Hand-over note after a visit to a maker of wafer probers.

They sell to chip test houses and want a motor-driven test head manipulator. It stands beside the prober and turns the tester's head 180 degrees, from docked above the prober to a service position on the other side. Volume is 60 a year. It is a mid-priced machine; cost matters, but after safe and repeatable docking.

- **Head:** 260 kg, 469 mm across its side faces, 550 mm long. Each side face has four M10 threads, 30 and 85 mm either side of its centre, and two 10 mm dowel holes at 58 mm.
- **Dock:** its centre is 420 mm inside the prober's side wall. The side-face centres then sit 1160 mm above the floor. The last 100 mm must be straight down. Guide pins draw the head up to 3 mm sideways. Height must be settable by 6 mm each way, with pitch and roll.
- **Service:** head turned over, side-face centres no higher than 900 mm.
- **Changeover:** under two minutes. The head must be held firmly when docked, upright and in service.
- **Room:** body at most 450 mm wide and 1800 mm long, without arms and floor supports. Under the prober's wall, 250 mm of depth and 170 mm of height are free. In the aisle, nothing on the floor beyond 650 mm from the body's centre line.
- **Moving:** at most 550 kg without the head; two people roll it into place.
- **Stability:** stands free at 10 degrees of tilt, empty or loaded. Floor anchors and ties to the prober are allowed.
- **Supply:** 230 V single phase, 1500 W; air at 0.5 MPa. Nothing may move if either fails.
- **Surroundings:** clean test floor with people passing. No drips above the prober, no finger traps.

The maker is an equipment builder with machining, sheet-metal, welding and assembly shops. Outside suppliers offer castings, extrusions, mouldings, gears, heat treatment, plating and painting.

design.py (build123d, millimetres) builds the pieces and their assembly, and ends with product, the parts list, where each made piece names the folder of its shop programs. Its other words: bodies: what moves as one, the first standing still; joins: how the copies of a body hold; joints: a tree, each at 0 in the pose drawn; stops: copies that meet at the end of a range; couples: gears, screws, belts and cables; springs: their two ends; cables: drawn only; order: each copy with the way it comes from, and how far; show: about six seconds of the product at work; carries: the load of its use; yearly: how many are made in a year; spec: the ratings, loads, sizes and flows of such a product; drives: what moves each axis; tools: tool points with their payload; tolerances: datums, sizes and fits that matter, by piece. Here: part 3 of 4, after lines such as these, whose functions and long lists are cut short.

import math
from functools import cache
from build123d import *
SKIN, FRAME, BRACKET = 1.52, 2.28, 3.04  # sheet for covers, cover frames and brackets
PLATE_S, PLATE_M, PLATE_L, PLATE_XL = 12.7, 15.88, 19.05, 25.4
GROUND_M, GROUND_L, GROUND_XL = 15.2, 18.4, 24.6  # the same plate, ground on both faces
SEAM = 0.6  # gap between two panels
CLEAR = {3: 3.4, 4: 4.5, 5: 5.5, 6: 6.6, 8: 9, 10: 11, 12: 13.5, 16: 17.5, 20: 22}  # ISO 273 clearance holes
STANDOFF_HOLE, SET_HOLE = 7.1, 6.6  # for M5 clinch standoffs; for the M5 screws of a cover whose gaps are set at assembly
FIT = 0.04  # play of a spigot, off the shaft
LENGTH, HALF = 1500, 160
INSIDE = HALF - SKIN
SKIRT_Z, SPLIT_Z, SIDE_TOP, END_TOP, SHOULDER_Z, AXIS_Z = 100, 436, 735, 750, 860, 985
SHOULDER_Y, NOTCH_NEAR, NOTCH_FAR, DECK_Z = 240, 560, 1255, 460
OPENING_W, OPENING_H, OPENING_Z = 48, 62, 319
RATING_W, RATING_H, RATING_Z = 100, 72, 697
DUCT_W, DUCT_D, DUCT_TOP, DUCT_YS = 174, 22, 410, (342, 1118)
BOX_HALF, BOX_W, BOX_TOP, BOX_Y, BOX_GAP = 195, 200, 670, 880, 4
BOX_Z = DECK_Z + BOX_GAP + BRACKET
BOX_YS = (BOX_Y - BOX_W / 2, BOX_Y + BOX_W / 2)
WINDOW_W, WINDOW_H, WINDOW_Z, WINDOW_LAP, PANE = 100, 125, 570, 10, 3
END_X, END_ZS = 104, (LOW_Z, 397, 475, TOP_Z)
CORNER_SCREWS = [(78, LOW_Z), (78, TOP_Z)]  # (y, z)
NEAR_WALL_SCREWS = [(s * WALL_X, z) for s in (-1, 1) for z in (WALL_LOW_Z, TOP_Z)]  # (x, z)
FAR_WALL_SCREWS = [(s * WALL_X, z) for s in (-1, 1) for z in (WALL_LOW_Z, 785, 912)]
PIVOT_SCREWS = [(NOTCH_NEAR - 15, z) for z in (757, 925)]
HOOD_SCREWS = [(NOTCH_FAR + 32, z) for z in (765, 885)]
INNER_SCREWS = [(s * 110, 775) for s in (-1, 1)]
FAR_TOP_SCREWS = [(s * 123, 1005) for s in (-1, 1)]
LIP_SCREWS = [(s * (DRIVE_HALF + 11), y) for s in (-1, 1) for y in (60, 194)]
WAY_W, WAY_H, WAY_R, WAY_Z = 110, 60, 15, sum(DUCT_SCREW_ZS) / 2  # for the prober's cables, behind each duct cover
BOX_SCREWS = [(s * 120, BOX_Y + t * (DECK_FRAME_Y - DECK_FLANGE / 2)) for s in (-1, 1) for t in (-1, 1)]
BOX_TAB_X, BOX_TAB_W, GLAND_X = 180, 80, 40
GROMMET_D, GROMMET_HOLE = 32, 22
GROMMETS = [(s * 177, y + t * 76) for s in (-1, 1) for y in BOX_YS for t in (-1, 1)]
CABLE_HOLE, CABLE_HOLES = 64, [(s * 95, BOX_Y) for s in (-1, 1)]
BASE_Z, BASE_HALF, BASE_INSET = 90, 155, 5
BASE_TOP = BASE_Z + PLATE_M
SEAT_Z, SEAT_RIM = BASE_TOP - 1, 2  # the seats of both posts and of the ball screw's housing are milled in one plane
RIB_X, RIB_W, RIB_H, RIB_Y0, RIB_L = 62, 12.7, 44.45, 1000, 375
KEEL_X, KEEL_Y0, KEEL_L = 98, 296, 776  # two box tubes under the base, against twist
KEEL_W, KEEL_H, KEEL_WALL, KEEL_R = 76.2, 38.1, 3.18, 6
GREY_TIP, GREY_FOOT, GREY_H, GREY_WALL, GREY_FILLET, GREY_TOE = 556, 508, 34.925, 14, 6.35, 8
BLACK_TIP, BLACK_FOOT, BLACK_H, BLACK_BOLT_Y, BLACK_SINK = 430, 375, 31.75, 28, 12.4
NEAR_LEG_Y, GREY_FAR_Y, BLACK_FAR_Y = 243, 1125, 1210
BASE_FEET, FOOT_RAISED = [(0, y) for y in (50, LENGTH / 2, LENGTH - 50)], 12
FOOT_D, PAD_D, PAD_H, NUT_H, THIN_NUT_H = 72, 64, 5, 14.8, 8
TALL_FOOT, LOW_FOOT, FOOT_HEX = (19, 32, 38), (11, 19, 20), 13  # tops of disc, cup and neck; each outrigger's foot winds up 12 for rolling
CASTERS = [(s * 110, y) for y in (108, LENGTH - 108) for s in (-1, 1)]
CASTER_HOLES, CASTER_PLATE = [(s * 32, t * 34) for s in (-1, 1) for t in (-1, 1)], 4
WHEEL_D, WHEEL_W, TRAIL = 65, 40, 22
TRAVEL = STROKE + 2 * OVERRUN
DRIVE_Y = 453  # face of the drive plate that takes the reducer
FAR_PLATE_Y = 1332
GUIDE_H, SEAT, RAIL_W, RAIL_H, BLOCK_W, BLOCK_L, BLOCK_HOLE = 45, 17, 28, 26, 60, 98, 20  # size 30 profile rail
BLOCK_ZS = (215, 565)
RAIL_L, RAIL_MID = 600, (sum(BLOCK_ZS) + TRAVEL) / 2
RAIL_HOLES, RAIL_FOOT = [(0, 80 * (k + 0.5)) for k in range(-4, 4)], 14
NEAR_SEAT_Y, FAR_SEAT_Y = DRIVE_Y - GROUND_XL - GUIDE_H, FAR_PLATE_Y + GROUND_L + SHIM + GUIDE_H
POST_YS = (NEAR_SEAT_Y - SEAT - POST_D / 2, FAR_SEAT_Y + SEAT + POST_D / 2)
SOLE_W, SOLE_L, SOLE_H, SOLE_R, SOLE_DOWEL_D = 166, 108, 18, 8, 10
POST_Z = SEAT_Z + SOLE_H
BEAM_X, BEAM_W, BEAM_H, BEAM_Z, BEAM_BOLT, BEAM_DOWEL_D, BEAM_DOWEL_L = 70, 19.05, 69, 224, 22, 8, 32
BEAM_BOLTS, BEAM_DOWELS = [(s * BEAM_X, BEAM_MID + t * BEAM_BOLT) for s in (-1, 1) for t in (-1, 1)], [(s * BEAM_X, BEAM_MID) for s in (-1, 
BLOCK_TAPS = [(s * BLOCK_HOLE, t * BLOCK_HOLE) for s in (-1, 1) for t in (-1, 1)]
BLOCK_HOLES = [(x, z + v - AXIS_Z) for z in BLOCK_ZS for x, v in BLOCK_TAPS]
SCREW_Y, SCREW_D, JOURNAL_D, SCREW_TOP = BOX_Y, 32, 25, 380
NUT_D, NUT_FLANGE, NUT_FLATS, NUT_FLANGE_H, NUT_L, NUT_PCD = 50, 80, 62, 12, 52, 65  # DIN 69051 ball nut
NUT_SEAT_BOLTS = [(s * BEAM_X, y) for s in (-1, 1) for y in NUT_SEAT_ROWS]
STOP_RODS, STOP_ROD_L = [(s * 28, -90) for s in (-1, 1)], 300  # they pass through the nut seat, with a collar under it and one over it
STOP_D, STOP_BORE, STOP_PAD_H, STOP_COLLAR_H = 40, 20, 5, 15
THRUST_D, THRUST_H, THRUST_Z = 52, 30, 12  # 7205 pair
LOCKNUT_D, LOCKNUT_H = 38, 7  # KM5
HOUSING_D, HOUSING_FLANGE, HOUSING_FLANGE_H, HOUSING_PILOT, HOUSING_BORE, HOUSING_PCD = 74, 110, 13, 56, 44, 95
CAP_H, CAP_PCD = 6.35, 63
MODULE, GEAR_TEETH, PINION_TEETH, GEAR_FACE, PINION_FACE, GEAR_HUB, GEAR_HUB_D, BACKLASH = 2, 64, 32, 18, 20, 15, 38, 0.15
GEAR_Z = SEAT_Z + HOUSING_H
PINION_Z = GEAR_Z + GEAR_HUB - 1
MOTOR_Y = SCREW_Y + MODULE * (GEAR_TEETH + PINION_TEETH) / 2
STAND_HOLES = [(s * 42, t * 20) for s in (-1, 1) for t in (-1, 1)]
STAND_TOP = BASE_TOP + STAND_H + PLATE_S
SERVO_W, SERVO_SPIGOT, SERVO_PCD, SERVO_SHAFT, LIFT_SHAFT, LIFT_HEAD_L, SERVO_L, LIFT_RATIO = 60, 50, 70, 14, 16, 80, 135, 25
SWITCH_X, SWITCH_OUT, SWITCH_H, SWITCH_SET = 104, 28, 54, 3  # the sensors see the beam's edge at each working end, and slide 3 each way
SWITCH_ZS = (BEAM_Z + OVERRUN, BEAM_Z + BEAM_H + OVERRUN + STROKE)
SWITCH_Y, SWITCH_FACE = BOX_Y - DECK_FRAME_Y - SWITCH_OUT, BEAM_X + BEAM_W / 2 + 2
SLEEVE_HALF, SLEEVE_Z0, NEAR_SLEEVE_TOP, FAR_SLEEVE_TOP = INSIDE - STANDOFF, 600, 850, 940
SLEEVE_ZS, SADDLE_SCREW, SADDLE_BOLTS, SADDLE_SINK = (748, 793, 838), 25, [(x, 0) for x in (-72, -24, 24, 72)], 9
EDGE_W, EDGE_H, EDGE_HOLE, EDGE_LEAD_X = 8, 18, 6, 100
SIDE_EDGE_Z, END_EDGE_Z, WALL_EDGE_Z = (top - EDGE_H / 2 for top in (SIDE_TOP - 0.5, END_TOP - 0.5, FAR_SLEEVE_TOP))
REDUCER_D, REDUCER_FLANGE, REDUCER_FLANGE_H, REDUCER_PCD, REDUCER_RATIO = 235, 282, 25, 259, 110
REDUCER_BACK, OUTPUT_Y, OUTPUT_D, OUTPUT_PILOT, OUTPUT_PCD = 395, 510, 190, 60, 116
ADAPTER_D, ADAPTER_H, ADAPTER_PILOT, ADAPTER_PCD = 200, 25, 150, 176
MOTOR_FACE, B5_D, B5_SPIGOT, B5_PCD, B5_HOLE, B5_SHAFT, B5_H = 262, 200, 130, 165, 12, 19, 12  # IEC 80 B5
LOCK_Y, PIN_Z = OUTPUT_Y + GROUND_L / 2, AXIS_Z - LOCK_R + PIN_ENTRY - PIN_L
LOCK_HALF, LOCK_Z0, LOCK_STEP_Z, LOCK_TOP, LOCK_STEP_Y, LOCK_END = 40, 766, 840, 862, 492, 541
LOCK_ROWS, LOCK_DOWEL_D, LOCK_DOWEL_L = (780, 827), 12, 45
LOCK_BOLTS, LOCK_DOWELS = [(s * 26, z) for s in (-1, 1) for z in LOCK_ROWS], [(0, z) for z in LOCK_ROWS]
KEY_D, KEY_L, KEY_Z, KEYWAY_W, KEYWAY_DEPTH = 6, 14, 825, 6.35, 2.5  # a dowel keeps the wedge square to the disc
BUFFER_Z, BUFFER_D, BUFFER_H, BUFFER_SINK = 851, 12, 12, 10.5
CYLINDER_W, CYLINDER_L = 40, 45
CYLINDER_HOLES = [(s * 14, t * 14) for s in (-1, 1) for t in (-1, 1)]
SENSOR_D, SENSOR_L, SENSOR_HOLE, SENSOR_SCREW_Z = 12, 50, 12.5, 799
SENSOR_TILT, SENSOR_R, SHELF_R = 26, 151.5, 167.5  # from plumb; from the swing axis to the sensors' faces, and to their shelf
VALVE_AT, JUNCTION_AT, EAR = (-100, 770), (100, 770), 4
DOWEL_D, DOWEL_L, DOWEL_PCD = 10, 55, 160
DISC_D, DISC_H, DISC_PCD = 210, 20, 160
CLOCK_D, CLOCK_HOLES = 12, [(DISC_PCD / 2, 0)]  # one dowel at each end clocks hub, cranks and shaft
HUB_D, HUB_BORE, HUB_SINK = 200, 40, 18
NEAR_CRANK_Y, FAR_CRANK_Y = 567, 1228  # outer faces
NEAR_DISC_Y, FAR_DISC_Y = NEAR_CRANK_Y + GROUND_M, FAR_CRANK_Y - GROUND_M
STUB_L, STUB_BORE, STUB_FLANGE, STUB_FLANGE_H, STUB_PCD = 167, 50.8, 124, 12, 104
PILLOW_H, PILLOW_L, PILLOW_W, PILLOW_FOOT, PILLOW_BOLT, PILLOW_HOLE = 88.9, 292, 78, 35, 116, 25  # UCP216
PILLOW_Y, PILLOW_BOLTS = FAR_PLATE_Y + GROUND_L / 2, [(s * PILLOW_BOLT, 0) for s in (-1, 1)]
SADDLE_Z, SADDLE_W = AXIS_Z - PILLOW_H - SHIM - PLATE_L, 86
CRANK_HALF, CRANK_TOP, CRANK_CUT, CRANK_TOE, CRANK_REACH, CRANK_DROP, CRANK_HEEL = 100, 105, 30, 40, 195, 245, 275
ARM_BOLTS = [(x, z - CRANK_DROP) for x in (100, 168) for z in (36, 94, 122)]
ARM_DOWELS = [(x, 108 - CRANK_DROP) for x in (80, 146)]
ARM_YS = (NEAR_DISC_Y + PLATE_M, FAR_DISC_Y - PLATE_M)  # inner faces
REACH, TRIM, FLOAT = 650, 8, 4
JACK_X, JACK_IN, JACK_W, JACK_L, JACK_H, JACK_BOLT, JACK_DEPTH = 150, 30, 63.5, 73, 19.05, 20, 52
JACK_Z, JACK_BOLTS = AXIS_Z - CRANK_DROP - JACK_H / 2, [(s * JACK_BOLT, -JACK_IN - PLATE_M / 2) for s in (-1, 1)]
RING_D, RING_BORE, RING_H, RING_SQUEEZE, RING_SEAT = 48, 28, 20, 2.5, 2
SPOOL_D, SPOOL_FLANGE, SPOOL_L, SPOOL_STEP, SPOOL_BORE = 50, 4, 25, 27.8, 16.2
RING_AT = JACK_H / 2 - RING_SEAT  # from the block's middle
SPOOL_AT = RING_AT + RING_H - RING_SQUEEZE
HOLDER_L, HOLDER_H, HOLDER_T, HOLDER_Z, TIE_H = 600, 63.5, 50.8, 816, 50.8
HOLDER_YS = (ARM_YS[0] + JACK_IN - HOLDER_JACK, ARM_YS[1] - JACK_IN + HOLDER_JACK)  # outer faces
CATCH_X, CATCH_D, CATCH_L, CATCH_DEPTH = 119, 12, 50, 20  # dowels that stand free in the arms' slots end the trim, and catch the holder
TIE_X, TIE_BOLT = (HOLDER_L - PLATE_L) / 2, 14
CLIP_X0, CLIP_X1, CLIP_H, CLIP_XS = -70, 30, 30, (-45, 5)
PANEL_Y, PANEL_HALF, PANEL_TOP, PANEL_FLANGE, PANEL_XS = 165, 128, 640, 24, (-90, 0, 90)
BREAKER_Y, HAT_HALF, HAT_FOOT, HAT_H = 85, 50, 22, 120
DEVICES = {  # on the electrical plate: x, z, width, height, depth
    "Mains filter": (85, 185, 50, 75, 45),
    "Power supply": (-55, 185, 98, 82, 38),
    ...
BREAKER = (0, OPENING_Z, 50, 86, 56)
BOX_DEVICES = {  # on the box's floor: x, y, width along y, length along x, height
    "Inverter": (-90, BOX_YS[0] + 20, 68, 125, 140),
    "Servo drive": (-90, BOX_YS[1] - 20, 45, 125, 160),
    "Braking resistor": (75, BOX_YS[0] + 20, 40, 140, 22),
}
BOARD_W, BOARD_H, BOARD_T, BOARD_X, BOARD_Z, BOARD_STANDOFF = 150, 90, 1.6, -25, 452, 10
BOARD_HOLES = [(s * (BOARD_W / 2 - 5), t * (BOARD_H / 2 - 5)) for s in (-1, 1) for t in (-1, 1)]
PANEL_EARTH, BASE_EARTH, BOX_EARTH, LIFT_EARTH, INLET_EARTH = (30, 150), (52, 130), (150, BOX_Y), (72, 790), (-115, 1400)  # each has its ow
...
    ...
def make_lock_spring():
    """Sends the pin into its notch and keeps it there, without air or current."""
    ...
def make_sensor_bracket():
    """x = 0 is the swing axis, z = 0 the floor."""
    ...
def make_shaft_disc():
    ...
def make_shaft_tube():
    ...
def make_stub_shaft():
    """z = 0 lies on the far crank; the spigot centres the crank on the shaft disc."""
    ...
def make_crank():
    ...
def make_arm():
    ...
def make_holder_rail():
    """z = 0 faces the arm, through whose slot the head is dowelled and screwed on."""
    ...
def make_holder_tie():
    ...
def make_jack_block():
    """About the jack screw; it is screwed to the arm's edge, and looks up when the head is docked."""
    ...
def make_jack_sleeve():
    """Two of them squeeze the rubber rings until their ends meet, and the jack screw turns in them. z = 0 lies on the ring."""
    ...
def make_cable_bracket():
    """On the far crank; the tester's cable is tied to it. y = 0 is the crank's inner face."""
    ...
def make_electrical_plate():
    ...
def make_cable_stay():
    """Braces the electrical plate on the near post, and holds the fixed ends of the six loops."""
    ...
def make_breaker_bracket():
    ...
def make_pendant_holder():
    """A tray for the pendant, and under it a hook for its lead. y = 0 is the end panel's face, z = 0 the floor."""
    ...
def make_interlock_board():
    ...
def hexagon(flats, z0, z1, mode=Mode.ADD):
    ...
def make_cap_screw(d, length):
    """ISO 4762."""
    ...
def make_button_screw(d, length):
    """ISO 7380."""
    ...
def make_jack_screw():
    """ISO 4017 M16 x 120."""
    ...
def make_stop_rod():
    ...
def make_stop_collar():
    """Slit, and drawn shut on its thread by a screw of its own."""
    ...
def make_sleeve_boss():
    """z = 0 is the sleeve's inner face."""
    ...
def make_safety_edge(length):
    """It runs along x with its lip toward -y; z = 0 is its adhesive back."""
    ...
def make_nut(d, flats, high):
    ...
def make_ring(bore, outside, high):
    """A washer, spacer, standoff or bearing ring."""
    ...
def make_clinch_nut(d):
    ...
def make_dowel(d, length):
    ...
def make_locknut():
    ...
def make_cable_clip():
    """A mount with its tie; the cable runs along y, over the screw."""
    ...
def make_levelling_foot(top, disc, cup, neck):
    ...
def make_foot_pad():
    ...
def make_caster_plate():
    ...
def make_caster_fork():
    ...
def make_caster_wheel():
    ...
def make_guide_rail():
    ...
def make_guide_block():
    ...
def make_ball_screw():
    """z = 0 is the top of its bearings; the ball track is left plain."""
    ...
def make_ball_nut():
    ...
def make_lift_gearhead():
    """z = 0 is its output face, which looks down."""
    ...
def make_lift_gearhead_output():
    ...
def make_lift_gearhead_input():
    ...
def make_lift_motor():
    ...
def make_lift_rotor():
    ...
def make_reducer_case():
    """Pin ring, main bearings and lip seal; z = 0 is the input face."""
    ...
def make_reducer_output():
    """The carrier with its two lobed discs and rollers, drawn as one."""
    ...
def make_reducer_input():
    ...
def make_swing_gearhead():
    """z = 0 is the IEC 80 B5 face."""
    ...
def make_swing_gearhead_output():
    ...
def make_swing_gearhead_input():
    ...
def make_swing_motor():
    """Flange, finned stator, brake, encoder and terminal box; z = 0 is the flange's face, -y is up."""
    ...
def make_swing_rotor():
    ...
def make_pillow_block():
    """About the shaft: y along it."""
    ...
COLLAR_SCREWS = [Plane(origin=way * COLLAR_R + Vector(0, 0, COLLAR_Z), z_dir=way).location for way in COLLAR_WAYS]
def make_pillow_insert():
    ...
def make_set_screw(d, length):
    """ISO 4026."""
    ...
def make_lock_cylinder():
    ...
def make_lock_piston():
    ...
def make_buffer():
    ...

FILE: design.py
@cache
def make_proximity_sensor():
    with BuildPart() as p:
        rounds(SENSOR_D, -SENSOR_L, 0)
    return p.part


@cache
def make_switchgear(w, h, d):
    """A housing with a row of terminals and a mounting ear at each end; z = 0 is its back."""
    with BuildPart() as p:
        Box(w, h, 0.7 * d, align=ON)
        Box(w, 0.6 * h, d, align=ON)
        Box(min(w, 20), h + 28, 2, align=ON)
        holes(level(2, ears(0, 0, w, h, d)), CLEAR[4], 2)
    return p.part


@cache
def make_breaker():
    with BuildPart() as p:
        add(make_switchgear(*BREAKER[2:]))
        block((-8, 8), (2, 12), (0, BREAKER[4] + 14))  # the handle, on
    return p.part


@cache
def make_drive_unit(w, length, h):
    with BuildPart() as p:
        Box(length, w, h, align=ON)
        Box(length + 28, 20, 2, align=ON)
        holes(level(2, box_ears(0, 0, w, length, h)), CLEAR[4], 2)
    return p.part


@cache
def make_valve():
    with BuildPart() as p:
        Box(40, 28, 26, align=ON)
        Box(68, 14, EAR, align=ON)
        holes(level(EAR, shifted(VALVE_HOLES, -VALVE_AT[0], -VALVE_AT[1])), CLEAR[5], EAR)
    return p.part


@cache
def make_junction_box():
    with BuildPart() as p:
        Box(50, 68, 22, align=ON)
        Box(16, 96, EAR, align=ON)
        holes(level(EAR, shifted(JUNCTION_HOLES, -JUNCTION_AT[0], -JUNCTION_AT[1])), CLEAR[5], EAR)
    return p.part


@cache
def make_inlet(d, bore, depth):
    """A bulkhead fitting; z = 0 is the frame's outer face, and z points inward."""
    with BuildPart() as p:
        rounds(d, 0, INLET_L)
        hexagon(d + 5, -6, 0)
        rounds(d, -20, -6)
        holes(level(-20, [(0, 0)], DOWN), bore, depth)
    return p.part


@cache
def make_grommet(sheet, bore):
    """z = 0 is the sheet's outer face."""
    with BuildPart() as p:
        rounds(GROMMET_D, 0, 14)
        fillet(p.edges().sort_by(Axis.Z)[-1], 6)
        revolve(turned([(0, 0), (GROMMET_HOLE, 0), (GROMMET_HOLE, -sheet), (GROMMET_HOLE + 1.6, -sheet), (GROMMET_HOLE - 1, -sheet - 2), (0, -sheet - 2)]), Axis.Z)
        rounds(bore or 14, -sheet - 2, 14 if bore else 11, Mode.SUBTRACT)
    return p.part


@cache
def make_duct_grommet():
    """A membrane that is pierced where a cable passes; z = 0 is the sheet's outer face, and z points inward."""
    with BuildPart() as p:
        for z, high, lap in ((-3, 3, 6), (0, SKIN, 0), (SKIN, 1.5, 0.8)):
            extrude(window(Plane.XY.offset(z), (0, 0), WAY_W + 2 * lap, WAY_H + 2 * lap, WAY_R + lap), high)
        extrude(window(Plane.XY.offset(-2), (0, 0), WAY_W - 6, WAY_H - 6, WAY_R - 3), 6, mode=Mode.SUBTRACT)
    return p.part


@cache
def make_cable_way():
    """Lines the holes in the deck and the box's floor; its flange is shut in between them."""
    with BuildPart() as p:
        rounds(CABLE_HOLE + 12, 0, BOX_GAP)
        rounds(CABLE_HOLE, -SKIN - 2, BOX_GAP + BRACKET + 2)
        Hole(CABLE_HOLE / 2 - 3)
    return p.part


@cache
def make_pendant():
    """Emergency stop, and hold-to-run buttons for up, down, over and back."""
    with BuildPart() as p:
        extrude(window(Plane.XY, (0, 0), 170, 62, 10), 36)
        rounds(16, 36, 44, at=(55, 0))
        rounds(36, 44, 53, at=(55, 0))
        for x, y in [(x, s * 14) for x in (-48, -10) for s in (-1, 1)]:
            rounds(20, 36, 40, at=(x, y))
    return p.part


@cache
def make_prober_plug():
    with BuildPart() as p:
        extrude(window(Plane.XY, (0, 0), 55, 42, 6), 24)
    return p.part


@cache
def make_rating_plate():
    with BuildPart() as p:
        extrude(window(Plane.XY, (0, 0), RATING_W, RATING_H, 2), 0.5)
    return p.part


# ================================================================ places
def on_axis(y, way=BACK):
    """On the swing axis, with x kept."""
    return Plane(origin=(0, y, AXIS_Z), x_dir=RIGHT, z_dir=way).location


def facing(x, y, z, way=FRONT):
    return Plane(origin=(x, y, z), x_dir=RIGHT, z_dir=way).location


def along(x):
    """A side panel whose thickness runs from x toward +x."""
    return Plane.YZ.offset(x).location


RIGHT_SIDE, LEFT_SIDE, END_FACE = along(INSIDE), along(-HALF), facing(0, SKIN, 0)
RAILS = (facing(0, NEAR_SEAT_Y, RAIL_MID, BACK), facing(0, FAR_SEAT_Y, RAIL_MID))
BLOCKS = [facing(0, y, z, way) for y, way in ((NEAR_SEAT_Y, BACK), (FAR_SEAT_Y, FRONT)) for z in BLOCK_ZS]
HOLDERS = (Pos(REACH, HOLDER_YS[0], HOLDER_Z) * Rot(0, 0, 180) * Rot(90, 0, 0), facing(REACH, HOLDER_YS[1], HOLDER_Z))
JACKS = [Pos(REACH + s * JACK_X, y + t * JACK_IN, JACK_Z) * Rot(0, 0, 90 - 90 * t) for y, t in zip(ARM_YS, (1, -1)) for s in (-1, 1)]
JACK_SIDES = [j * Rot(turn, 0, 0) for turn in (0, 180) for j in JACKS]  # toward the holder, then away from it
ARM_SEATS, ARM_PINS = (across(ARM_YS[0], shifted(points, 0, AXIS_Z), BACK) + across(ARM_YS[1], shifted(points, 0, AXIS_Z)) for points in (ARM_BOLTS, ARM_DOWELS))
BLOCK_SEATS = across(DRIVE_Y, shifted(BLOCK_HOLES, 0, AXIS_Z), BACK), across(FAR_PLATE_Y, shifted(BLOCK_HOLES, 0, AXIS_Z))

DISC_SEATS = across(NEAR_DISC_Y + DISC_H, shifted(DISC_HOLES, 0, AXIS_Z), BACK), across(FAR_DISC_Y - DISC_H, shifted(DISC_HOLES, 0, AXIS_Z))
SENSOR_BRACKETS = [Pos(0, LOCK_Y, 0) * Rot(0, 0, turn) for turn in (0, 180)]
SWING_SENSORS = [b * q for b in SENSOR_BRACKETS for q in sensor_places(SENSOR_R)]
SWING_SHELVES = [b * q for b in SENSOR_BRACKETS for q in sensor_places(SHELF_R)]
LIFT_SENSORS = row(LEFT, [(SWITCH_FACE, SWITCH_Y, z) for z in SWITCH_ZS])
LIFT_SHELVES = row(LEFT, [(SWITCH_X, SWITCH_Y, z) for z in SWITCH_ZS])
PILLOW_SEATS = level(AXIS_Z - PILLOW_H + PILLOW_FOOT, shifted(PILLOW_BOLTS, 0, PILLOW_Y))
HOOD_RIM = facing(0, NOTCH_FAR + SKIN + FRAME, 0)
FIXED_CLIPS = [facing(x, POST_FACE, z, BACK) for x, z in STAY_CLIPS]
LIFTED_CLIPS = [facing(x, DRIVE_Y - GROUND_XL, z) for x, z in LIFT_CLIPS]
LIFTED_CLIPS += [facing(x, DRIVE_Y, LIFT_CLIP_Z, BACK) * Rot(0, 0, 180) for x in (MOTOR_LANE, TRUNK_LANE)]
EARTHS = across(PANEL_Y, [PANEL_EARTH]) + level(BASE_TOP, [BASE_EARTH]) + level(BOX_Z, [BOX_EARTH]) + across(DRIVE_Y - GROUND_XL, [LIFT_EARTH])
EARTHS += level(BASE_TOP, [INLET_EARTH])
MAINS_INLET, AIR_INLET = (FAR_END * facing(INLET_X, SKIN, z, BACK) for z in INLETS.values())
ON_SCREW, ON_MOTOR = Pos(0, SCREW_Y, 0), Pos(0, MOTOR_Y, 0)
PINION_TURN = Rot(0, 0, 180 / PINION_TEETH)
NUT_Z = BEAM_Z - GROUND_L
STOPS = shifted(STOP_RODS, 0, SCREW_Y)
NEAR_EDGE_YS = (NEAR_SLEEVE_YS[0] - SKIN - EDGE_W, NEAR_SLEEVE_YS[1] + SKIN + EDGE_W)
FAR_EDGE_YS = (FAR_SLEEVE_YS[0] - SKIN - EDGE_W / 2, FAR_SLEEVE_YS[1] + SKIN + EDGE_W)
NEAR_EDGES, FAR_EDGES = ([Rot(0, 0, 90 * s) * facing(s * sum(ys) / 2, -SLEEVE_HALF - SKIN, SIDE_EDGE_Z) for s in (-1, 1)] for ys in (NEAR_EDGE_YS, FAR_EDGE_YS))
CROSS_EDGES = [Pos(0, y + s * SKIN, z) * Rot(0, 0, 90 + 90 * s) * Rot(90, 0, 0)
               for y, s, z in zip(NEAR_SLEEVE_YS + FAR_SLEEVE_YS, (-1, 1, -1, 1), (END_EDGE_Z, SIDE_EDGE_Z, WALL_EDGE_Z, END_EDGE_Z))]
BOARD_Y = PANEL_Y + FRAME - BOARD_STANDOFF
WASHER, SMALL_WASHER, BLOCK_WASHER = 3, 2.5, 1.6
SIDES = (-HALF, HALF)


def raised(places, by):
    return [q * Pos(0, 0, by) for q in places]


def behind(places, sheet=FRAME, at=Pos()):
    """On the far side of the sheet, looking the other way."""
    return [at * q * Pos(0, 0, -sheet) * Rot(180, 0, 0) for q in places]


CLINCHED = {  # thread: {the sheet: where its nuts stand}
    5: {"End frame-1": behind(END_NUTS),
        "End frame-2": behind(END_NUTS, at=FAR_END),
        "Near notch frame-1": behind(NEAR_NOTCH_NUTS, at=NOTCH_FRAMES[0]),
        "Far notch frame-1": behind(FAR_NOTCH_NUTS, at=NOTCH_FRAMES[1]),
        "Deck frame-1": behind(DECK_NUTS + NEAR_DECK_NUTS, at=DECK_FRAMES[0]),
        "Deck frame-2": behind(DECK_NUTS, at=DECK_FRAMES[1]),
        "Electrical plate-1": behind(EARTHS[:1]),
        "Cable stay-1": behind(STAY_NUTS, BRACKET),
        "Box floor-1": behind(EARTHS[2:3], BRACKET),
        "Box hood-1": level(BOX_Z + SKIN, BOX_TABS[:2]),
        "Box hood-2": level(BOX_Z + SKIN, BOX_TABS[2:]),
        "Pivot face-1": behind(PIVOT_NUTS),
        "Shoulder-1": behind(level(SHOULDER_Z, LIP_SCREWS), SKIN),
        "Hood rim-1": behind(level(FRAME, FAR_TOP_SCREWS), at=HOOD_RIM)},
    4: {"Electrical plate-1": behind(across(PANEL_Y, DEVICE_HOLES + HAT_HOLES)),
        "Breaker bracket-1": behind(across(BREAKER_Y, ears(*BREAKER))),
        "Box floor-1": behind(level(BOX_Z, BOX_DEVICE_HOLES), BRACKET)},
}
CLINCH_NUTS = {d: [(sheet, q) for sheet, places in sheets.items() for q in places] for d, sheets in CLINCHED.items()}


def copies(part, places):
    return [place * part for place in places]


def on_plate(name):
    x, z, *sizes = DEVICES[name]
    return facing(x, PANEL_Y, z) * make_switchgear(*sizes)


def in_box(name):
    x, y, *sizes = BOX_DEVICES[name]
    return Pos(x, y, BOX_Z) * make_drive_unit(*sizes)


if __name__ == "__main__":
    cap, button, cover_screw = make_cap_screw, make_button_screw, make_button_screw(5, 8)
    washer, small_washer = make_ring(17, 30, WASHER), make_ring(13, 24, SMALL_WASHER)
    nut, thin_nut, sensor_nut = make_nut(16, 24, NUT_H), make_nut(16, 24, THIN_NUT_H), make_nut(SENSOR_D, 18, 6)
    assembly = Compound(children=[
        Pos(0, 0, BASE_Z) * make_base_plate(),  # Base plate-1
        *copies(make_base_rib(), [Pos(s * RIB_X, RIB_Y0, BASE_TOP) for s in (-1, 1)]),  # Base rib
        *copies(make_keel(), [facing(s * KEEL_X, KEEL_Y0, BASE_Z - KEEL_H / 2, BACK) for s in (-1, 1)]),  # Keel
        *copies(make_post_sole(), [Pos(0, y, SEAT_Z) for y in POST_YS]),  # Post sole
        *copies(make_dowel(SOLE_DOWEL_D, 28), level(SEAT_Z - 14, POST_DOWELS)),  # Post dowel
        *copies(cap(12, 30), level(POST_Z, POST_BOLTS)),  # Post screw
        Pos(0, POST_YS[0], POST_Z) * make_near_post(),  # Near post-1
        Pos(0, POST_YS[1], POST_Z) * make_far_post(),  # Far post-1
        *copies(make_rail_bar(), raised(RAILS, -SEAT)),  # Rail bar
        *copies(make_guide_rail(), RAILS),  # Guide rail
        *copies(cap(8, 25), [r * q for r in RAILS for q in level(RAIL_FOOT, RAIL_HOLES)]),  # Rail screw
        *copies(make_stop_rod(), level(BASE_Z + STOP_ROD_L, STOPS)),  # Stop rod
        *copies(nut, level(BASE_TOP, STOPS)),  # Stop rod nut
        *copies(make_stop_collar(), level(NUT_Z - STOP_PAD_H - STOP_COLLAR_H, STOPS) + level(BEAM_Z + STOP_PAD_H + TRAVEL, STOPS)),  # Stop collar
        Pos(0, NEAR_LEG_Y, BASE_Z) * make_near_outrigger(),  # Near outrigger-1
        Pos(0, GREY_FAR_Y, BASE_Z) * make_far_outrigger(),  # Far outrigger-1
        *copies(make_black_outrigger(), [Pos(0, y, BASE_Z) for x, y in BLACK_FEET]),  # Black outrigger
        *copies(cap(12, 30), level(BASE_Z - GREY_WALL, GREY_SCREWS, DOWN)),  # Outrigger screw
        *copies(cap(12, 35), level(BASE_Z - BLACK_H + BLACK_SINK, BLACK_SCREWS, DOWN)),  # Long outrigger screw
        *copies(make_levelling_foot(101, *TALL_FOOT), level(PAD_H, GREY_FEET)),  # Levelling foot
        *copies(make_levelling_foot(135, *TALL_FOOT), level(PAD_H + FOOT_RAISED, BASE_FEET[::2])),  # Long levelling foot
        *copies(make_levelling_foot(135, *LOW_FOOT), level(PAD_H, BLACK_FEET) + level(PAD_H + FOOT_RAISED, BASE_FEET[1:2])),  # Low levelling foot
        *copies(make_foot_pad(), level(0, GREY_FEET + BLACK_FEET)),  # Foot pad
        *copies(nut, level(BASE_Z - NUT_H, BASE_FEET[::2])),  # Foot nut
        *copies(thin_nut, level(BASE_Z - GREY_WALL - THIN_NUT_H, GREY_FEET) + level(BASE_Z - BLACK_H - THIN_NUT_H, BLACK_FEET)),  # Foot lock nut
        *copies(make_caster_plate(), [Pos(x, y, 0) for x, y in CASTERS]),  # Caster plate
        *copies(make_caster_fork(), [Pos(x, y, 0) * Rot(0, 0, -90) for x, y in CASTERS]),  # Caster fork
        *copies(make_caster_wheel(), row(BACK, [(x + TRAIL, y, WHEEL_D / 2) for x, y in CASTERS])),  # Caster wheel
        *copies(cap(6, 12), level(BASE_Z - CASTER_PLATE, CASTER_SCREWS, DOWN)),  # Caster screw
        MAINS_INLET * make_inlet(20, 15, 12),  # Mains inlet-1
        MAINS_INLET * Pos(0, 0, FRAME) * make_nut(20, 30, 10),  # Mains inlet nut-1
        AIR_INLET * make_inlet(14, 7, 20 + INLET_L),  # Air inlet-1
        AIR_INLET * Pos(0, 0, FRAME) * make_nut(14, 21, 7),  # Air inlet nut-1

        Pos(0, SCREW_Y, SEAT_Z) * make_bearing_housing(),  # Bearing housing-1
        *copies(cap(8, 25), [ON_SCREW * q for q in level(SEAT_Z + HOUSING_FLANGE_H, HOUSING_HOLES)]),  # Housing screw
        Pos(0, SCREW_Y, GEAR_Z - THRUST_H) * make_ring(40.1, THRUST_D, THRUST_H),  # Screw bearing outer ring-1
        Pos(0, SCREW_Y, GEAR_Z - THRUST_H) * make_ring(JOURNAL_D, 40, THRUST_H),  # Screw bearing inner ring-1
        Pos(0, SCREW_Y, GEAR_Z) * make_bearing_cap(),  # Bearing cap-1
        *copies(cap(5, 16), [ON_SCREW * q for q in level(GEAR_Z + CAP_H, CAP_HOLES)]),  # Bearing cap screw
        Pos(0, SCREW_Y, GEAR_Z - THRUST_H - LOCKNUT_H) * make_locknut(),  # Screw locknut-1
        Pos(0, SCREW_Y, GEAR_Z) * make_ball_screw(),  # Ball screw-1
        Pos(0, SCREW_Y, NUT_Z) * make_ball_nut(),  # Ball nut-1
        Pos(0, SCREW_Y, GEAR_Z) * make_screw_gear(),  # Screw gear-1
        *copies(make_motor_pillar(), [ON_MOTOR * q for q in level(BASE_TOP, STAND_HOLES)]),  # Motor pillar
        Pos(0, MOTOR_Y, STAND_TOP - PLATE_S) * make_motor_plate(),  # Motor plate-1
        *copies(cap(8, 110), [ON_MOTOR * q for q in level(STAND_TOP, STAND_HOLES)]),  # Pillar screw
        Pos(0, MOTOR_Y, STAND_TOP) * make_lift_gearhead(),  # Lift gearhead-1
        Pos(0, MOTOR_Y, STAND_TOP) * PINION_TURN * make_lift_gearhead_output(),  # Lift gearhead output-1
        Pos(0, MOTOR_Y, STAND_TOP) * make_lift_gearhead_input(),  # Lift gearhead input-1
        *copies(cap(5, 16), [ON_MOTOR * q for q in level(STAND_TOP - PLATE_S + 5.5, SERVO_HOLES, DOWN)]),  # Lift gearhead screw
        Pos(0, MOTOR_Y, PINION_Z) * PINION_TURN * make_lift_pinion(),  # Lift pinion-1
        Pos(0, MOTOR_Y, PINION_Z - 2) * make_ring(5.3, 22, 2),  # Pinion washer-1
        Pos(0, MOTOR_Y, PINION_Z - 2) * Rot(180, 0, 0) * cap(5, 12),  # Pinion screw, thread lock-1
        Pos(0, MOTOR_Y, STAND_TOP + LIFT_HEAD_L) * make_lift_motor(),  # Lift motor-1
        Pos(0, MOTOR_Y, STAND_TOP + LIFT_HEAD_L) * make_lift_rotor(),  # Lift rotor-1
        *copies(cap(5, 16), [ON_MOTOR * q for q in level(STAND_TOP + LIFT_HEAD_L + 7, SERVO_HOLES)]),  # Lift motor screw
        *copies(make_switch_bracket(), [DECK_FRAMES[0] * Pos(0, 0, z) for z in SWITCH_ZS]),  # Switch bracket
        *copies(cover_screw, [DECK_FRAMES[0] * q for q in across(-BRACKET, SWITCH_SCREWS)]),  # Switch bracket screw
        *copies(make_proximity_sensor(), LIFT_SENSORS),  # Lift limit sensor
        *copies(sensor_nut, LIFT_SHELVES + behind(LIFT_SHELVES, BRACKET)),  # Lift sensor nut

        *copies(make_guide_block(), BLOCKS),  # Guide block
        on_axis(DRIVE_Y, FRONT) * make_drive_plate(),  # Drive plate-1
        on_axis(FAR_PLATE_Y + GROUND_L, FRONT) * make_far_plate(),  # Far plate-1
        *copies(make_beam(), [Pos(s * BEAM_X, DRIVE_Y, BEAM_Z) for s in (-1, 1)]),  # Beam
        *copies(make_dowel(BEAM_DOWEL_D, BEAM_DOWEL_L), [q for y in (DRIVE_Y, FAR_PLATE_Y) for q in across(y + BEAM_DOWEL_L / 2, BEAM_DOWELS)]),  # Beam dowel
        *copies(cap(10, 45), across(DRIVE_Y - GROUND_XL, BEAM_BOLTS)),  # Near beam screw
        *copies(cap(10, 35), across(FAR_PLATE_Y + GROUND_L, BEAM_BOLTS, BACK)),  # Far beam screw
        Pos(0, SCREW_Y, NUT_Z) * make_nut_seat(),  # Nut seat-1
        *copies(cap(10, 35), [ON_SCREW * q for q in level(NUT_Z, NUT_SEAT_BOLTS, DOWN)]),  # Nut seat screw
        *copies(make_ring(STOP_BORE, STOP_D, STOP_PAD_H), level(NUT_Z - STOP_PAD_H, STOPS) + level(BEAM_Z, STOPS)),  # Stop pad
        Pos(0, PILLOW_Y, SADDLE_Z) * make_saddle(),  # Saddle-1
        *copies(cap(8, 25), level(SADDLE_Z + PLATE_L - SADDLE_SINK, shifted(SADDLE_BOLTS, 0, PILLOW_Y))),  # Saddle screw
        *copies(make_ring(8.4, 16, BLOCK_WASHER), BLOCK_SEATS[0] + BLOCK_SEATS[1]),  # Block washer
        *copies(cap(8, 35), raised(BLOCK_SEATS[0], BLOCK_WASHER)),  # Near block screw
        *copies(make_block_shim(), raised(BLOCKS[2:], GUIDE_H)),  # Block shim
        *copies(cap(8, 30), raised(BLOCK_SEATS[1], BLOCK_WASHER)),  # Far block screw
        *copies(cap(8, 40), [ON_SCREW * q for q in level(BEAM_Z, NUT_HOLES)]),  # Flange screw
        *copies(make_nut(8, 13, 6.8), [ON_SCREW * q for q in level(NUT_Z - NUT_FLANGE_H, NUT_HOLES, DOWN)]),  # Flange nut

        on_axis(REDUCER_BACK) * make_reducer_case(),  # Reducer case-1
        on_axis(REDUCER_BACK) * make_reducer_output(),  # Reducer output-1
        on_axis(REDUCER_BACK) * make_reducer_input(),  # Reducer input-1
        *copies(cap(12, 45), [on_axis(DRIVE_Y) * q for q in level(REDUCER_FLANGE_H, REDUCER_HOLES)]),  # Reducer screw
        on_axis(REDUCER_BACK - ADAPTER_H) * make_motor_adapter(),  # Motor adapter-1
        *copies(cap(8, 40), [on_axis(REDUCER_BACK) * q for q in level(-ADAPTER_H, ADAPTER_HOLES, DOWN)]),  # Adapter screw
        on_axis(MOTOR_FACE) * make_swing_gearhead(),  # Swing gearhead-1
        on_axis(MOTOR_FACE) * make_swing_gearhead_output(),  # Swing gearhead output-1
        on_axis(MOTOR_FACE) * make_swing_gearhead_input(),  # Swing gearhead input-1
        *copies(cap(8, 30), [on_axis(REDUCER_BACK) * q for q in level(-7, HEAD_HOLES)]),  # Swing gearhead screw
        on_axis(MOTOR_FACE) * make_swing_motor(),  # Swing motor-1
        on_axis(MOTOR_FACE) * make_swing_rotor(),  # Swing rotor-1
        *copies(cap(10, 25), [on_axis(MOTOR_FACE) * q for q in level(-B5_H, B5_HOLES, DOWN)]),  # Swing motor screw
        on_axis(OUTPUT_Y + GROUND_L, FRONT) * make_lock_disc(),  # Lock disc-1
        on_axis(OUTPUT_Y + GROUND_L) * make_hub(),  # Hub-1
        *copies(make_dowel(DOWEL_D, DOWEL_L), [on_axis(OUTPUT_Y) * q for q in level(0, DOWEL_HOLES)]),  # Hub dowel
        *copies(cap(12, 60), [on_axis(NEAR_CRANK_Y) * q for q in level(-HUB_SINK, OUTPUT_HOLES)]),  # Hub screw
        Pos(0, LOCK_Y, 0) * make_lock_block(),  # Lock block-1
        *copies(cap(12, 50), across(DRIVE_Y - GROUND_XL, LOCK_BOLTS)),  # Lock block screw
        *copies(make_dowel(LOCK_DOWEL_D, LOCK_DOWEL_L), across(DRIVE_Y - GROUND_XL, LOCK_DOWELS, BACK)),  # Lock block dowel
        Pos(0, LOCK_Y, PIN_Z) * make_lock_pin(),  # Lock pin-1
        facing(0, LOCK_END, KEY_Z) * make_dowel(KEY_D, KEY_L),  # Lock key-1
        Pos(0, LOCK_Y, LOCK_Z0) * make_lock_spring(),  # Lock spring-1
        Pos(0, LOCK_Y, LOCK_Z0) * make_lock_cylinder(),  # Lock cylinder-1
        Pos(0, LOCK_Y, LOCK_Z0) * make_lock_piston(),  # Lock piston-1
        *copies(cap(5, 55), level(LOCK_Z0 - CYLINDER_L, shifted(CYLINDER_HOLES, 0, LOCK_Y), DOWN)),  # Cylinder screw
        *copies(make_buffer(), [q for s in (1, -1) for q in beside(s * (LOCK_HALF - BUFFER_SINK), [(LOCK_Y, BUFFER_Z)])]),  # Swing buffer
        *copies(make_sensor_bracket(), SENSOR_BRACKETS),  # Sensor bracket
        *copies(button(5, 10), [b * q for b in SENSOR_BRACKETS for q in beside(LOCK_HALF + BRACKET, [(t * 10, SENSOR_SCREW_Z) for t in (-1, 1)])]),  # Sensor bracket screw
        *copies(make_proximity_sensor(), SWING_SENSORS),  # Swing sensor
        *copies(sensor_nut, SWING_SHELVES + behind(SWING_SHELVES, BRACKET)),  # Swing sensor nut
        facing(VALVE_AT[0], DRIVE_Y, VALVE_AT[1], BACK) * make_valve(),  # Lock valve-1
        facing(JUNCTION_AT[0], DRIVE_Y, JUNCTION_AT[1], BACK) * make_junction_box(),  # Junction box-1
        *copies(cap(5, 12), across(DRIVE_Y + EAR, VALVE_HOLES + JUNCTION_HOLES, BACK)),  # Fitting screw

        *copies(make_crank(), [on_axis(NEAR_DISC_Y, FRONT), on_axis(FAR_CRANK_Y, FRONT)]),  # Crank
        *copies(make_shaft_disc(), [on_axis(NEAR_DISC_Y), on_axis(FAR_DISC_Y, FRONT)]),  # Shaft disc
        on_axis(NEAR_DISC_Y + DISC_H) * make_shaft_tube(),  # Shaft tube-1
        on_axis(FAR_CRANK_Y) * make_stub_shaft(),  # Stub shaft-1
        *copies(cap(10, 25), [on_axis(FAR_CRANK_Y) * q for q in level(STUB_FLANGE_H, STUB_HOLES)]),  # Stub screw
        on_axis(NEAR_DISC_Y + DISC_H, FRONT) * Pos(*CLOCK_HOLES[0]) * make_dowel(CLOCK_D, 50),  # Near crank dowel-1
        on_axis(FAR_DISC_Y - DISC_H) * Pos(*CLOCK_HOLES[0]) * make_dowel(CLOCK_D, 35),  # Far crank dowel-1
        *copies(washer, DISC_SEATS[0] + DISC_SEATS[1]),  # Disc washer
        *copies(cap(16, 60), raised(DISC_SEATS[0] + DISC_SEATS[1], WASHER)),  # Disc screw
        *copies(nut, across(FAR_CRANK_Y, shifted(DISC_HOLES, 0, AXIS_Z), BACK)),  # Disc nut
        Pos(0, PILLOW_Y, SADDLE_Z + PLATE_L) * make_pillow_shim(),  # Pillow shim-1
        Pos(0, PILLOW_Y, AXIS_Z) * make_pillow_block(),  # Pillow block-1
        on_axis(PILLOW_Y) * make_pillow_insert(),  # Pillow block insert-1
        *copies(make_set_screw(12, 12), [on_axis(PILLOW_Y) * q for q in raised(COLLAR_SCREWS, -FIT / 2)]),  # Collar screw
        *copies(make_ring(21, 37, WASHER), PILLOW_SEATS),  # Pillow block washer
        *copies(cap(20, 60), raised(PILLOW_SEATS, WASHER)),  # Pillow block screw
        *copies(make_arm(), [on_axis(ARM_YS[0], FRONT), on_axis(FAR_DISC_Y, FRONT)]),  # Arm
        *copies(make_dowel(DOWEL_D, 30), raised(ARM_PINS, -30)),  # Arm dowel
        *copies(small_washer, ARM_SEATS),  # Arm washer
        *copies(cap(12, 35), raised(ARM_SEATS, SMALL_WASHER)),  # Arm screw
        *copies(make_holder_rail(), HOLDERS),  # Holder rail
        *copies(make_holder_tie(), [Pos(REACH + s * TIE_X, sum(HOLDER_YS) / 2, HOLDER_Z) for s in (-1, 1)]),  # Holder tie
        *copies(cap(8, 60), [h * q for h in HOLDERS for q in level(9, [(s * TIE_X, t * TIE_BOLT) for s in (-1, 1) for t in (-1, 1)], DOWN)]),  # Tie screw
        *copies(make_dowel(CATCH_D, CATCH_L), [h * Pos(s * CATCH_X, 0, CATCH_DEPTH - CATCH_L) for h in HOLDERS for s in (-1, 1)]),  # Catch pin
        *copies(make_jack_block(), JACKS),  # Jack block
        *copies(cap(8, 35), [j * q for j in JACKS for q in level(-JACK_H / 2, JACK_BOLTS, DOWN)]),  # Jack block screw
        *copies(make_ring(RING_BORE, RING_D, RING_H), raised(JACK_SIDES, RING_AT)),  # Float ring

        *copies(make_jack_sleeve(), raised(JACK_SIDES, SPOOL_AT)),  # Jack sleeve
        *copies(make_jack_screw(), raised(JACK_SIDES[4:], SPOOL_AT + SPOOL_FLANGE)),  # Jack screw
        *copies(thin_nut, raised(JACKS, SPOOL_AT + SPOOL_FLANGE)),  # Jack collar
        *copies(thin_nut, raised(JACKS, HOLDER_Z - HOLDER_H / 2 - THIN_NUT_H - JACK_Z)),  # Jack lock nut
        Pos(0, FAR_DISC_Y, AXIS_Z + CRANK_TOP) * make_cable_bracket(),  # Cable bracket-1
        *copies(cover_screw, level(AXIS_Z + CRANK_TOP + FRAME, [(x, FAR_DISC_Y + GROUND_M / 2) for x in CLIP_XS])),  # Cable bracket screw

        Pos(0, PANEL_Y, 0) * make_electrical_plate(),  # Electrical plate-1
        *copies(cap(6, 12), PANEL_FEET),  # Electrical plate screw
        Pos() * make_cable_stay(),  # Cable stay-1
        *copies(cover_screw, across(POST_FACE - BRACKET, STAY_SCREWS) + across(PANEL_Y, BRACE_SCREWS)),  # Stay screw
        *copies(make_cable_clip(), FIXED_CLIPS + LIFTED_CLIPS),  # Cable clip
        *copies(cover_screw, raised(FIXED_CLIPS + LIFTED_CLIPS, CLIP_BASE)),  # Clip screw
        Pos(0, PANEL_Y, OPENING_Z) * make_breaker_bracket(),  # Breaker bracket-1
        *copies(button(4, 8), across(PANEL_Y - FRAME, HAT_HOLES)),  # Breaker bracket screw
        facing(0, BREAKER_Y, OPENING_Z) * make_breaker(),  # Main breaker-1
        on_plate("Mains filter"),  # Mains filter-1
        on_plate("Power supply"),  # Power supply-1
        on_plate("Contactor"),  # Contactor-1
        on_plate("Second contactor"),  # Contactor-2
        on_plate("Safety relay"),  # Safety relay-1
        on_plate("Controller"),  # Controller-1
        *copies(button(4, 8), across(PANEL_Y - 2, DEVICE_HOLES) + across(BREAKER_Y - 2, ears(*BREAKER))),  # Switchgear screw
        *copies(make_ring(5.3, 10, 0.6), EARTHS),  # Earth toothed washer
        *copies(make_ring(5.3, 10, 1), raised(EARTHS, 0.6)),  # Earth lug
        *copies(cover_screw, raised(EARTHS, 1.6)),  # Earth screw
        *copies(make_ring(3, 4.2, BOARD_STANDOFF), across(PANEL_Y + FRAME, shifted(BOARD_HOLES, BOARD_X, BOARD_Z))),  # Board standoff
        facing(BOARD_X, BOARD_Y, BOARD_Z) * make_interlock_board(),  # Interlock board-1
        *copies(button(3, 6), across(BOARD_Y - BOARD_T, shifted(BOARD_HOLES, BOARD_X, BOARD_Z))),  # Board screw

        *copies(make_end_frame(), BOTH_ENDS),  # End frame
        NOTCH_FRAMES[0] * make_near_notch_frame(),  # Near notch frame-1
        NOTCH_FRAMES[1] * make_far_notch_frame(),  # Far notch frame-1
        *copies(make_deck_frame(), DECK_FRAMES),  # Deck frame
        *copies(cap(6, 12), END_FEET + LEG_FEET),  # Frame screw
        *copies(make_clinch_nut(5), [q for sheet, q in CLINCH_NUTS[5]]),  # M5 clinch nut
        *copies(make_clinch_nut(4), [q for sheet, q in CLINCH_NUTS[4]]),  # M4 clinch nut
        NOTCH_FRAMES[0] * END_FACE * make_near_notch_panel(),  # Near notch panel-1
        NOTCH_FRAMES[1] * END_FACE * make_far_notch_panel(),  # Far notch panel-1
        *copies(cover_screw, across(NOTCH_NEAR, NEAR_WALL_SCREWS, BACK) + across(NOTCH_FAR, FAR_WALL_SCREWS)),  # Notch panel screw
        Pos() * make_deck(),  # Deck-1
        *copies(make_ring(5.5, 16, BOX_GAP), level(DECK_Z, BOX_SCREWS)),  # Box spacer
        *copies(make_cable_way(), level(DECK_Z, CABLE_HOLES)),  # Deck grommet
        Pos(0, 0, BOX_Z - BRACKET) * make_box_floor(),  # Box floor-1
        *copies(button(5, 16), level(BOX_Z, BOX_SCREWS)),  # Box floor screw
        *copies(make_grommet(BRACKET, 0), level(BOX_Z - BRACKET, GROMMETS, DOWN)),  # Blind grommet
        in_box("Inverter"),  # Inverter-1
        in_box("Servo drive"),  # Servo drive-1
        in_box("Braking resistor"),  # Braking resistor-1
        *copies(button(4, 8), level(BOX_Z + 2, BOX_DEVICE_HOLES)),  # Drive screw
        *copies(make_box_hood(), [Pos(0, y, BOX_Z) for y in BOX_YS]),  # Box hood
        *copies(make_box_side(), [facing(0, y, BOX_Z) for y in (BOX_Y - BOX_W + SEAM / 2 + SKIN, BOX_Y + BOX_W - SEAM / 2)]),  # Box side
        *copies(make_box_window(), [along(SKIN - BOX_HALF) * Pos(y, WINDOW_Z) for y in BOX_YS]),  # Box window
        *copies(cover_screw, level(BOX_Z - BRACKET, BOX_TABS, DOWN)),  # Box hood screw
        Pos(GLAND_X, BOX_YS[0], BOX_TOP) * make_grommet(SKIN, 0),  # Blank grommet-1
        *copies(make_grommet(SKIN, 6.5), level(BOX_TOP, [(GLAND_X, BOX_YS[1])]) + across(0, [PENDANT_LEAD])),  # Lead grommet
        Pos() * make_pendant_holder(),  # Pendant holder-1
        facing(0, -1, TRAY_Z + 31) * make_pendant(),  # Pendant-1
        Pos(*PLUG_AT, BOX_TOP) * make_prober_plug(),  # Prober plug-1

        *copies(make_right_corner_cover(), BOTH_ENDS),  # Right corner cover
        *copies(make_left_corner_cover(), BOTH_ENDS),  # Left corner cover
        *copies(make_upper_end_panel(), [e * END_FACE for e in BOTH_ENDS]),  # Upper end panel
        END_FACE * make_breaker_panel(),  # Breaker panel-1
        FAR_END * END_FACE * make_rear_panel(),  # Rear panel-1
        facing(0, 0, RATING_Z) * make_rating_plate(),  # Rating plate-1
        *copies(cover_screw, [e * q for e in BOTH_ENDS for q in across(0, [(s * END_X, z) for s in (-1, 1) for z in END_ZS])]),  # End panel screw
        RIGHT_SIDE * make_right_side_panel(),  # Right side panel-1
        LEFT_SIDE * make_left_side_panel(),  # Left side panel-1
        RIGHT_SIDE * make_right_tower_panel(),  # Right tower panel-1
        LEFT_SIDE * make_left_tower_panel(),  # Left tower panel-1
        *copies(make_far_tower_panel(), [RIGHT_SIDE, LEFT_SIDE]),  # Far tower panel
        *copies(cover_screw, [e * q for e in BOTH_ENDS for x in SIDES for q in beside(x, CORNER_SCREWS)]),  # Corner cover screw
        *copies(cover_screw, beside(HALF, LOWER_SIDE_SCREWS + RIGHT_SIDE_SCREWS + FAR_SIDE_SCREWS)),  # Right panel screw
        *copies(cover_screw, beside(-HALF, LOWER_SIDE_SCREWS + LEFT_SIDE_SCREWS + FAR_SIDE_SCREWS)),  # Left panel screw
        *copies(make_ring(5, STANDOFF_HOLE, DUCT_D), beside(-INSIDE, DUCT_SCREWS)),  # Duct standoff
        *copies(make_duct_grommet(), [LEFT_SIDE * Pos(y, WAY_Z) for y in DUCT_YS]),  # Duct grommet
        *copies(make_duct_cover(), [Pos(-HALF, y, 0) for y in DUCT_YS]),  # Duct cover
        *copies(cover_screw, beside(-HALF - DUCT_D, DUCT_SCREWS)),  # Duct screw

        Pos() * make_near_right_sleeve(),  # Near right sleeve-1
        Pos() * make_near_left_sleeve(),  # Near left sleeve-1
        Pos() * make_far_right_sleeve(),  # Far right sleeve-1
        Pos() * make_far_left_sleeve(),  # Far left sleeve-1
        *copies(make_sleeve_boss(), NEAR_STANDOFFS + FAR_STANDOFFS),  # Sleeve standoff
        *copies(make_safety_edge(NEAR_EDGE_YS[1] - NEAR_EDGE_YS[0]), NEAR_EDGES),  # Near safety edge
        *copies(make_safety_edge(FAR_EDGE_YS[1] - FAR_EDGE_YS[0]), FAR_EDGES),  # Far safety edge
        *copies(make_safety_edge(2 * SLEEVE_HALF), CROSS_EDGES),  # Cross safety edge
        *copies(button(6, 12), [q for s in (-1, 1) for q in beside(s * (SLEEVE_HALF + SKIN), NEAR_SLEEVE_SCREWS + FAR_SLEEVE_SCREWS)]),  # Sleeve screw
        Pos() * make_pivot_face(),  # Pivot face-1
        *copies(cover_screw, across(NOTCH_NEAR, INNER_SCREWS, BACK)),  # Pivot face screw
        Pos() * make_pivot_wrap(),  # Pivot wrap-1
        Pos() * make_shoulder(),  # Shoulder-1
        *copies(cover_screw, across(0, SKIRT_SCREWS) + [q for x in SIDES for q in beside(x, PIVOT_SCREWS)]),  # Pivot cover screw
        Pos() * make_drive_wrap(),  # Drive wrap-1
        Pos() * make_drive_end(),  # Drive end-1
        *copies(cover_screw, level(SHOULDER_Z + SKIN, LIP_SCREWS)),  # Drive cover screw
        Pos() * make_hood_wrap(),  # Hood wrap-1
        facing(0, LENGTH, 0) * make_hood_end(),  # Hood end-1
        HOOD_RIM * make_hood_rim(),  # Hood rim-1
        facing(0, NOTCH_FAR + SKIN, 0) * make_hood_upper_face(),  # Hood upper face-1
        *copies(cover_screw, across(NOTCH_FAR, FAR_TOP_SCREWS)),  # Upper face screw
        *copies(cover_screw, across(LENGTH, SKIRT_SCREWS, BACK) + [q for x in SIDES for q in beside(x, HOOD_SCREWS)]),  # Hood screw
    ])


# ================================================================ pieces
GREY, BLACK, NICKEL, ZINC = "#c9c9c4 paint", "black paint", "nickel", "zinc steel"
SHEET, MILD, STRONG, C45, ALU = "steel DC01", "mild steel S235", "structural steel S355", "steel C45", "aluminium 6061-T6"
MADE = {  # (material, finish): {piece: copies}
    (MILD, BLACK): {"Base rib": 2, "Keel": 2, "Near post": 1, "Far post": 1, "Post sole": 2, "Rail bar": 2, "Black outrigger": 2,
                    "Drive plate": 1, "Far plate": 1, "Beam": 2, "Nut seat": 1, "Saddle": 1},
    (STRONG, BLACK): {"Base plate": 1, "Arm": 2},
    (STRONG, GREY): {"Near outrigger": 1, "Far outrigger": 1},
    (SHEET, GREY): {"Right corner cover": 2, "Left corner cover": 2, "Upper end panel": 2, "Breaker panel": 1, "Rear panel": 1,
                    "Right side panel": 1, "Left side panel": 1, "Right tower panel": 1, "Left tower panel": 1, "Far tower panel": 2,
                    "Near notch panel": 1, "Far notch panel": 1, "Deck": 1, "Duct cover": 2, "Box hood": 2, "Box side": 2,
                    "Pivot wrap": 1, "Shoulder": 1, "Pivot face": 1, "Drive wrap": 1, "Drive end": 1,
                    "Hood wrap": 1, "Hood end": 1, "Hood rim": 1, "Hood upper face": 1, "Cable bracket": 1, "Pendant holder": 1,
                    "Near right sleeve": 1, "Near left sleeve": 1, "Far right sleeve": 1, "Far left sleeve": 1},
    (SHEET, ZINC): {"End frame": 2, "Near notch frame": 1, "Far notch frame": 1, "Deck frame": 2, "Switch bracket": 2, "Sensor bracket": 2,
                    "Electrical plate": 1, "Breaker bracket": 1, "Cable stay": 1, "Block shim": 2, "Pillow shim": 1},
    (MILD, "blackened steel"): {"Box floor": 1},  # unpainted, so that the drives' heat sinks are bonded to it
    (MILD, ZINC): {"Motor plate": 1, "Motor pillar": 4, "Bearing cap": 1},
    (C45, "blackened steel"): {"Bearing housing": 1, "Lock block": 1, "Lock disc": 1, "Jack block": 4},
    ("case-hardening steel 16MnCr5", "blackened steel"): {"Screw gear": 1, "Lift pinion": 1},
    (C45, NICKEL): {"Hub": 1, "Stub shaft": 1},
    (STRONG, NICKEL): {"Crank": 2, "Shaft disc": 2, "Shaft tube": 1},
    ("alloy steel 42CrMo4", "steel"): {"Lock pin": 1},
    ("spring steel", "steel"): {"Lock spring": 1},
    (ALU, "aluminium"): {"Motor adapter": 1, "Holder rail": 2, "Holder tie": 2},
    ("brass C360", "brass"): {"Jack sleeve": 8},
    ("acrylic", "#20262e plastic"): {"Box window": 2},
    ("FR4", "green plastic"): {"Interlock board": 1},
}
STANDARD = {  # cap screws are of class 12.9; screws without a nut are set with thread lock
    "ISO4762 M5x12": {"Pinion screw, thread lock": 1, "Fitting screw": 4},
    "ISO4762 M5x16": {"Bearing cap screw": 4, "Lift gearhead screw": 4, "Lift motor screw": 4},
    "ISO4762 M5x55": {"Cylinder screw": 4},
    "ISO4762 M6x12": {"Caster screw": 16, "Electrical plate screw": 3, "Frame screw": 12},
    "ISO4762 M8x25": {"Rail screw": 16, "Housing screw": 4, "Saddle screw": 4},
    "ISO4762 M8x30": {"Far block screw": 8, "Swing gearhead screw": 4},
    "ISO4762 M8x35": {"Near block screw": 8, "Jack block screw": 8},
    "ISO4762 M8x40": {"Adapter screw": 6, "Flange screw": 6},
    "ISO4762 M8x60": {"Tie screw": 8},
    "ISO4762 M8x110": {"Pillar screw": 4},
    "ISO4762 M10x25": {"Swing motor screw": 4, "Stub screw": 6},
    "ISO4762 M10x35": {"Far beam screw": 4, "Nut seat screw": 4},
    "ISO4762 M10x45": {"Near beam screw": 4},
    "ISO4762 M12x30": {"Outrigger screw": 8, "Post screw": 8},
    "ISO4762 M12x35": {"Long outrigger screw": 8, "Arm screw": 12},
    "ISO4762 M12x45": {"Reducer screw": 12},
    "ISO4762 M12x50": {"Lock block screw": 4},
    "ISO4762 M12x60": {"Hub screw": 12},
    "ISO4762 M16x60": {"Disc screw": 12},
    "ISO4762 M20x60": {"Pillow block screw": 2},
    "ISO7380 M3x6": {"Board screw": 4},
    "ISO7380 M4x8": {"Breaker bracket screw": 4, "Switchgear screw": 14, "Drive screw": 6},
    "ISO7380 M5x8": {"Cable bracket screw": 2, "Notch panel screw": 10, "End panel screw": 16, "Corner cover screw": 8, "Right panel screw": 14,
                     "Left panel screw": 16, "Duct screw": 4, "Pivot face screw": 2, "Pivot cover screw": 6, "Drive cover screw": 4,
                     "Upper face screw": 2, "Hood screw": 6, "Stay screw": 4, "Clip screw": 12, "Earth screw": 5,
                     "Switch bracket screw": 4, "Box hood screw": 4},
    "ISO7380 M5x10": {"Sensor bracket screw": 4},
    "ISO7380 M5x16": {"Box floor screw": 4},
    "ISO7380 M6x12": {"Sleeve screw": 10},
    "ISO4017 M16x120": {"Jack screw": 4},
    "ROD M16x300": {"Stop rod": 2},
    "ISO4026 M12x12": {"Collar screw": 2},  # they come with the bearing, in fine pitch
    "ISO4032 M8": {"Flange nut": 6},
    "ISO4032 M16": {"Foot nut": 2, "Disc nut": 6, "Stop rod nut": 2},
    "ISO4035 M12x1": {"Lift sensor nut": 4, "Swing sensor nut": 8},
    "ISO4035 M14x1.5": {"Air inlet nut": 1},
    "ISO4035 M16": {"Foot lock nut": 4, "Jack collar": 4, "Jack lock nut": 4},
    "ISO4035 M20x1.5": {"Mains inlet nut": 1},
    "ISO7089 M8": {"Block washer": 16},
    "ISO7089 M12": {"Arm washer": 12},
    "ISO7089 M16": {"Disc washer": 12},
    "ISO7089 M20": {"Pillow block washer": 2},
    "ISO2338 6x14": {"Lock key": 1},
    "ISO2338 8x32": {"Beam dowel": 4},
    "ISO2338 10x28": {"Post dowel": 4},
    "ISO2338 10x30": {"Arm dowel": 4},
    "ISO2338 10x55": {"Hub dowel": 2},
    "ISO2338 12x35": {"Far crank dowel": 1},
    "ISO2338 12x45": {"Lock block dowel": 2},
    "ISO2338 12x50": {"Near crank dowel": 1, "Catch pin": 4},
    **{f"CLINCH M{d}": {f"M{d} clinch nut": len(nuts)} for d, nuts in CLINCH_NUTS.items()},
    "STANDOFF M3x10": {"Board standoff": 4},
    "STANDOFF M5x22": {"Duct standoff": 4},
}
PITCH = {4: 0.7, 5: 0.8, 6: 1, 8: 1.25, 10: 1.5, 12: 1.75, 16: 2}


def thread(d, start, end, male=False, pitch=None):
    return {"male": male, "d": d, "pitch": pitch or PITCH[d], "from": list(start), "to": list(end)}


def threads(d, z0, z1, points=((0, 0),), **kind):
    return [thread(d, (x, y, z0), (x, y, z1), **kind) for x, y in points]


CASTER = "swivel caster 65 mm, 200 kg"
THRUST = "angular contact ball bearing pair 7205 DB, sealed, 25 x 52 x 30"
BALL_SCREW = "ball screw 32 x 5 with flanged nut and machined end"
LIFT_HEAD = "planetary gearbox 25:1, frame 60, 40 N m"
LIFT_MOTOR = "servo motor 200 W 0.64 N m 3000 rpm, frame 60, with brake 1.3 N m 24 V and absolute encoder"
REDUCER = "cycloidal reducer 110:1, rated 3000 N m, 3 arc-min, with main bearings and lip seal"
SWING_HEAD = "planetary gearbox 10:1, frame 120, 120 N m, input IEC 80 B5"
SWING_MOTOR = "induction motor 750 W 4.8 N m 1500 rpm IEC 80 B5, with brake 10 N m 24 V and encoder"
PILLOW = "pillow block bearing UCP216, self-aligning, sealed, bore 80"
CYLINDER = "compact air cylinder, bore 25, stroke 15, 0.5 MPa, pulling, with long rod and two reed switches"
SENSOR = "inductive proximity sensor M12 x 1, 24 V PNP, normally open and normally closed outputs, 4 mm"
EDGE = "self-adhesive safety edge 8 x 18, 24 V, normally closed switch, 1 mm to trip, {} long"
UNITS = {  # piece: copies, catalogue name, material, finish, grams, threads
    "Guide rail": (2, "profile rail size 30 (HGR30), 600 long", "steel", "steel", 2680, []),
    "Guide block": (4, "profile rail block size 30 (HGH30CA), with wipers", "steel", "steel", 880, threads(8, GUIDE_H, GUIDE_H - 10, BLOCK_TAPS)),
    "Levelling foot": (2, "levelling foot M16, 72 across, 101 high", "steel", "chrome", 880, threads(16, 51, 101, male=True)),
    "Long levelling foot": (2, "levelling foot M16, 72 across, 135 high", "steel", "chrome", 940, threads(16, 51, 135, male=True)),
    "Low levelling foot": (3, "levelling foot M16 with low pad and locking patch, 72 across, 135 high", "steel", "chrome", 650, threads(16, 33, 135, male=True)),
    "Foot pad": (4, "self-adhesive rubber pad 64 x 5", "rubber", "black rubber", 20, []),
    "Caster plate": (4, CASTER, "steel", ZINC, 330, []),
    "Caster fork": (4, CASTER, "steel", ZINC, 240, []),
    "Caster wheel": (4, CASTER, "PA6", "black plastic", 190, []),
    "Mains inlet": (1, "mains inlet connector 230 V 16 A, 3 poles, M20 x 1.5", "brass", NICKEL, 60, threads(20, 0, INLET_L, male=True, pitch=1.5)),
    "Air inlet": (1, "bulkhead push-in fitting for 6 mm tube, M14 x 1.5", "brass", NICKEL, 30, threads(14, 0, INLET_L, male=True, pitch=1.5)),
    "Screw bearing outer ring": (1, THRUST, "steel", "steel", 150, []),
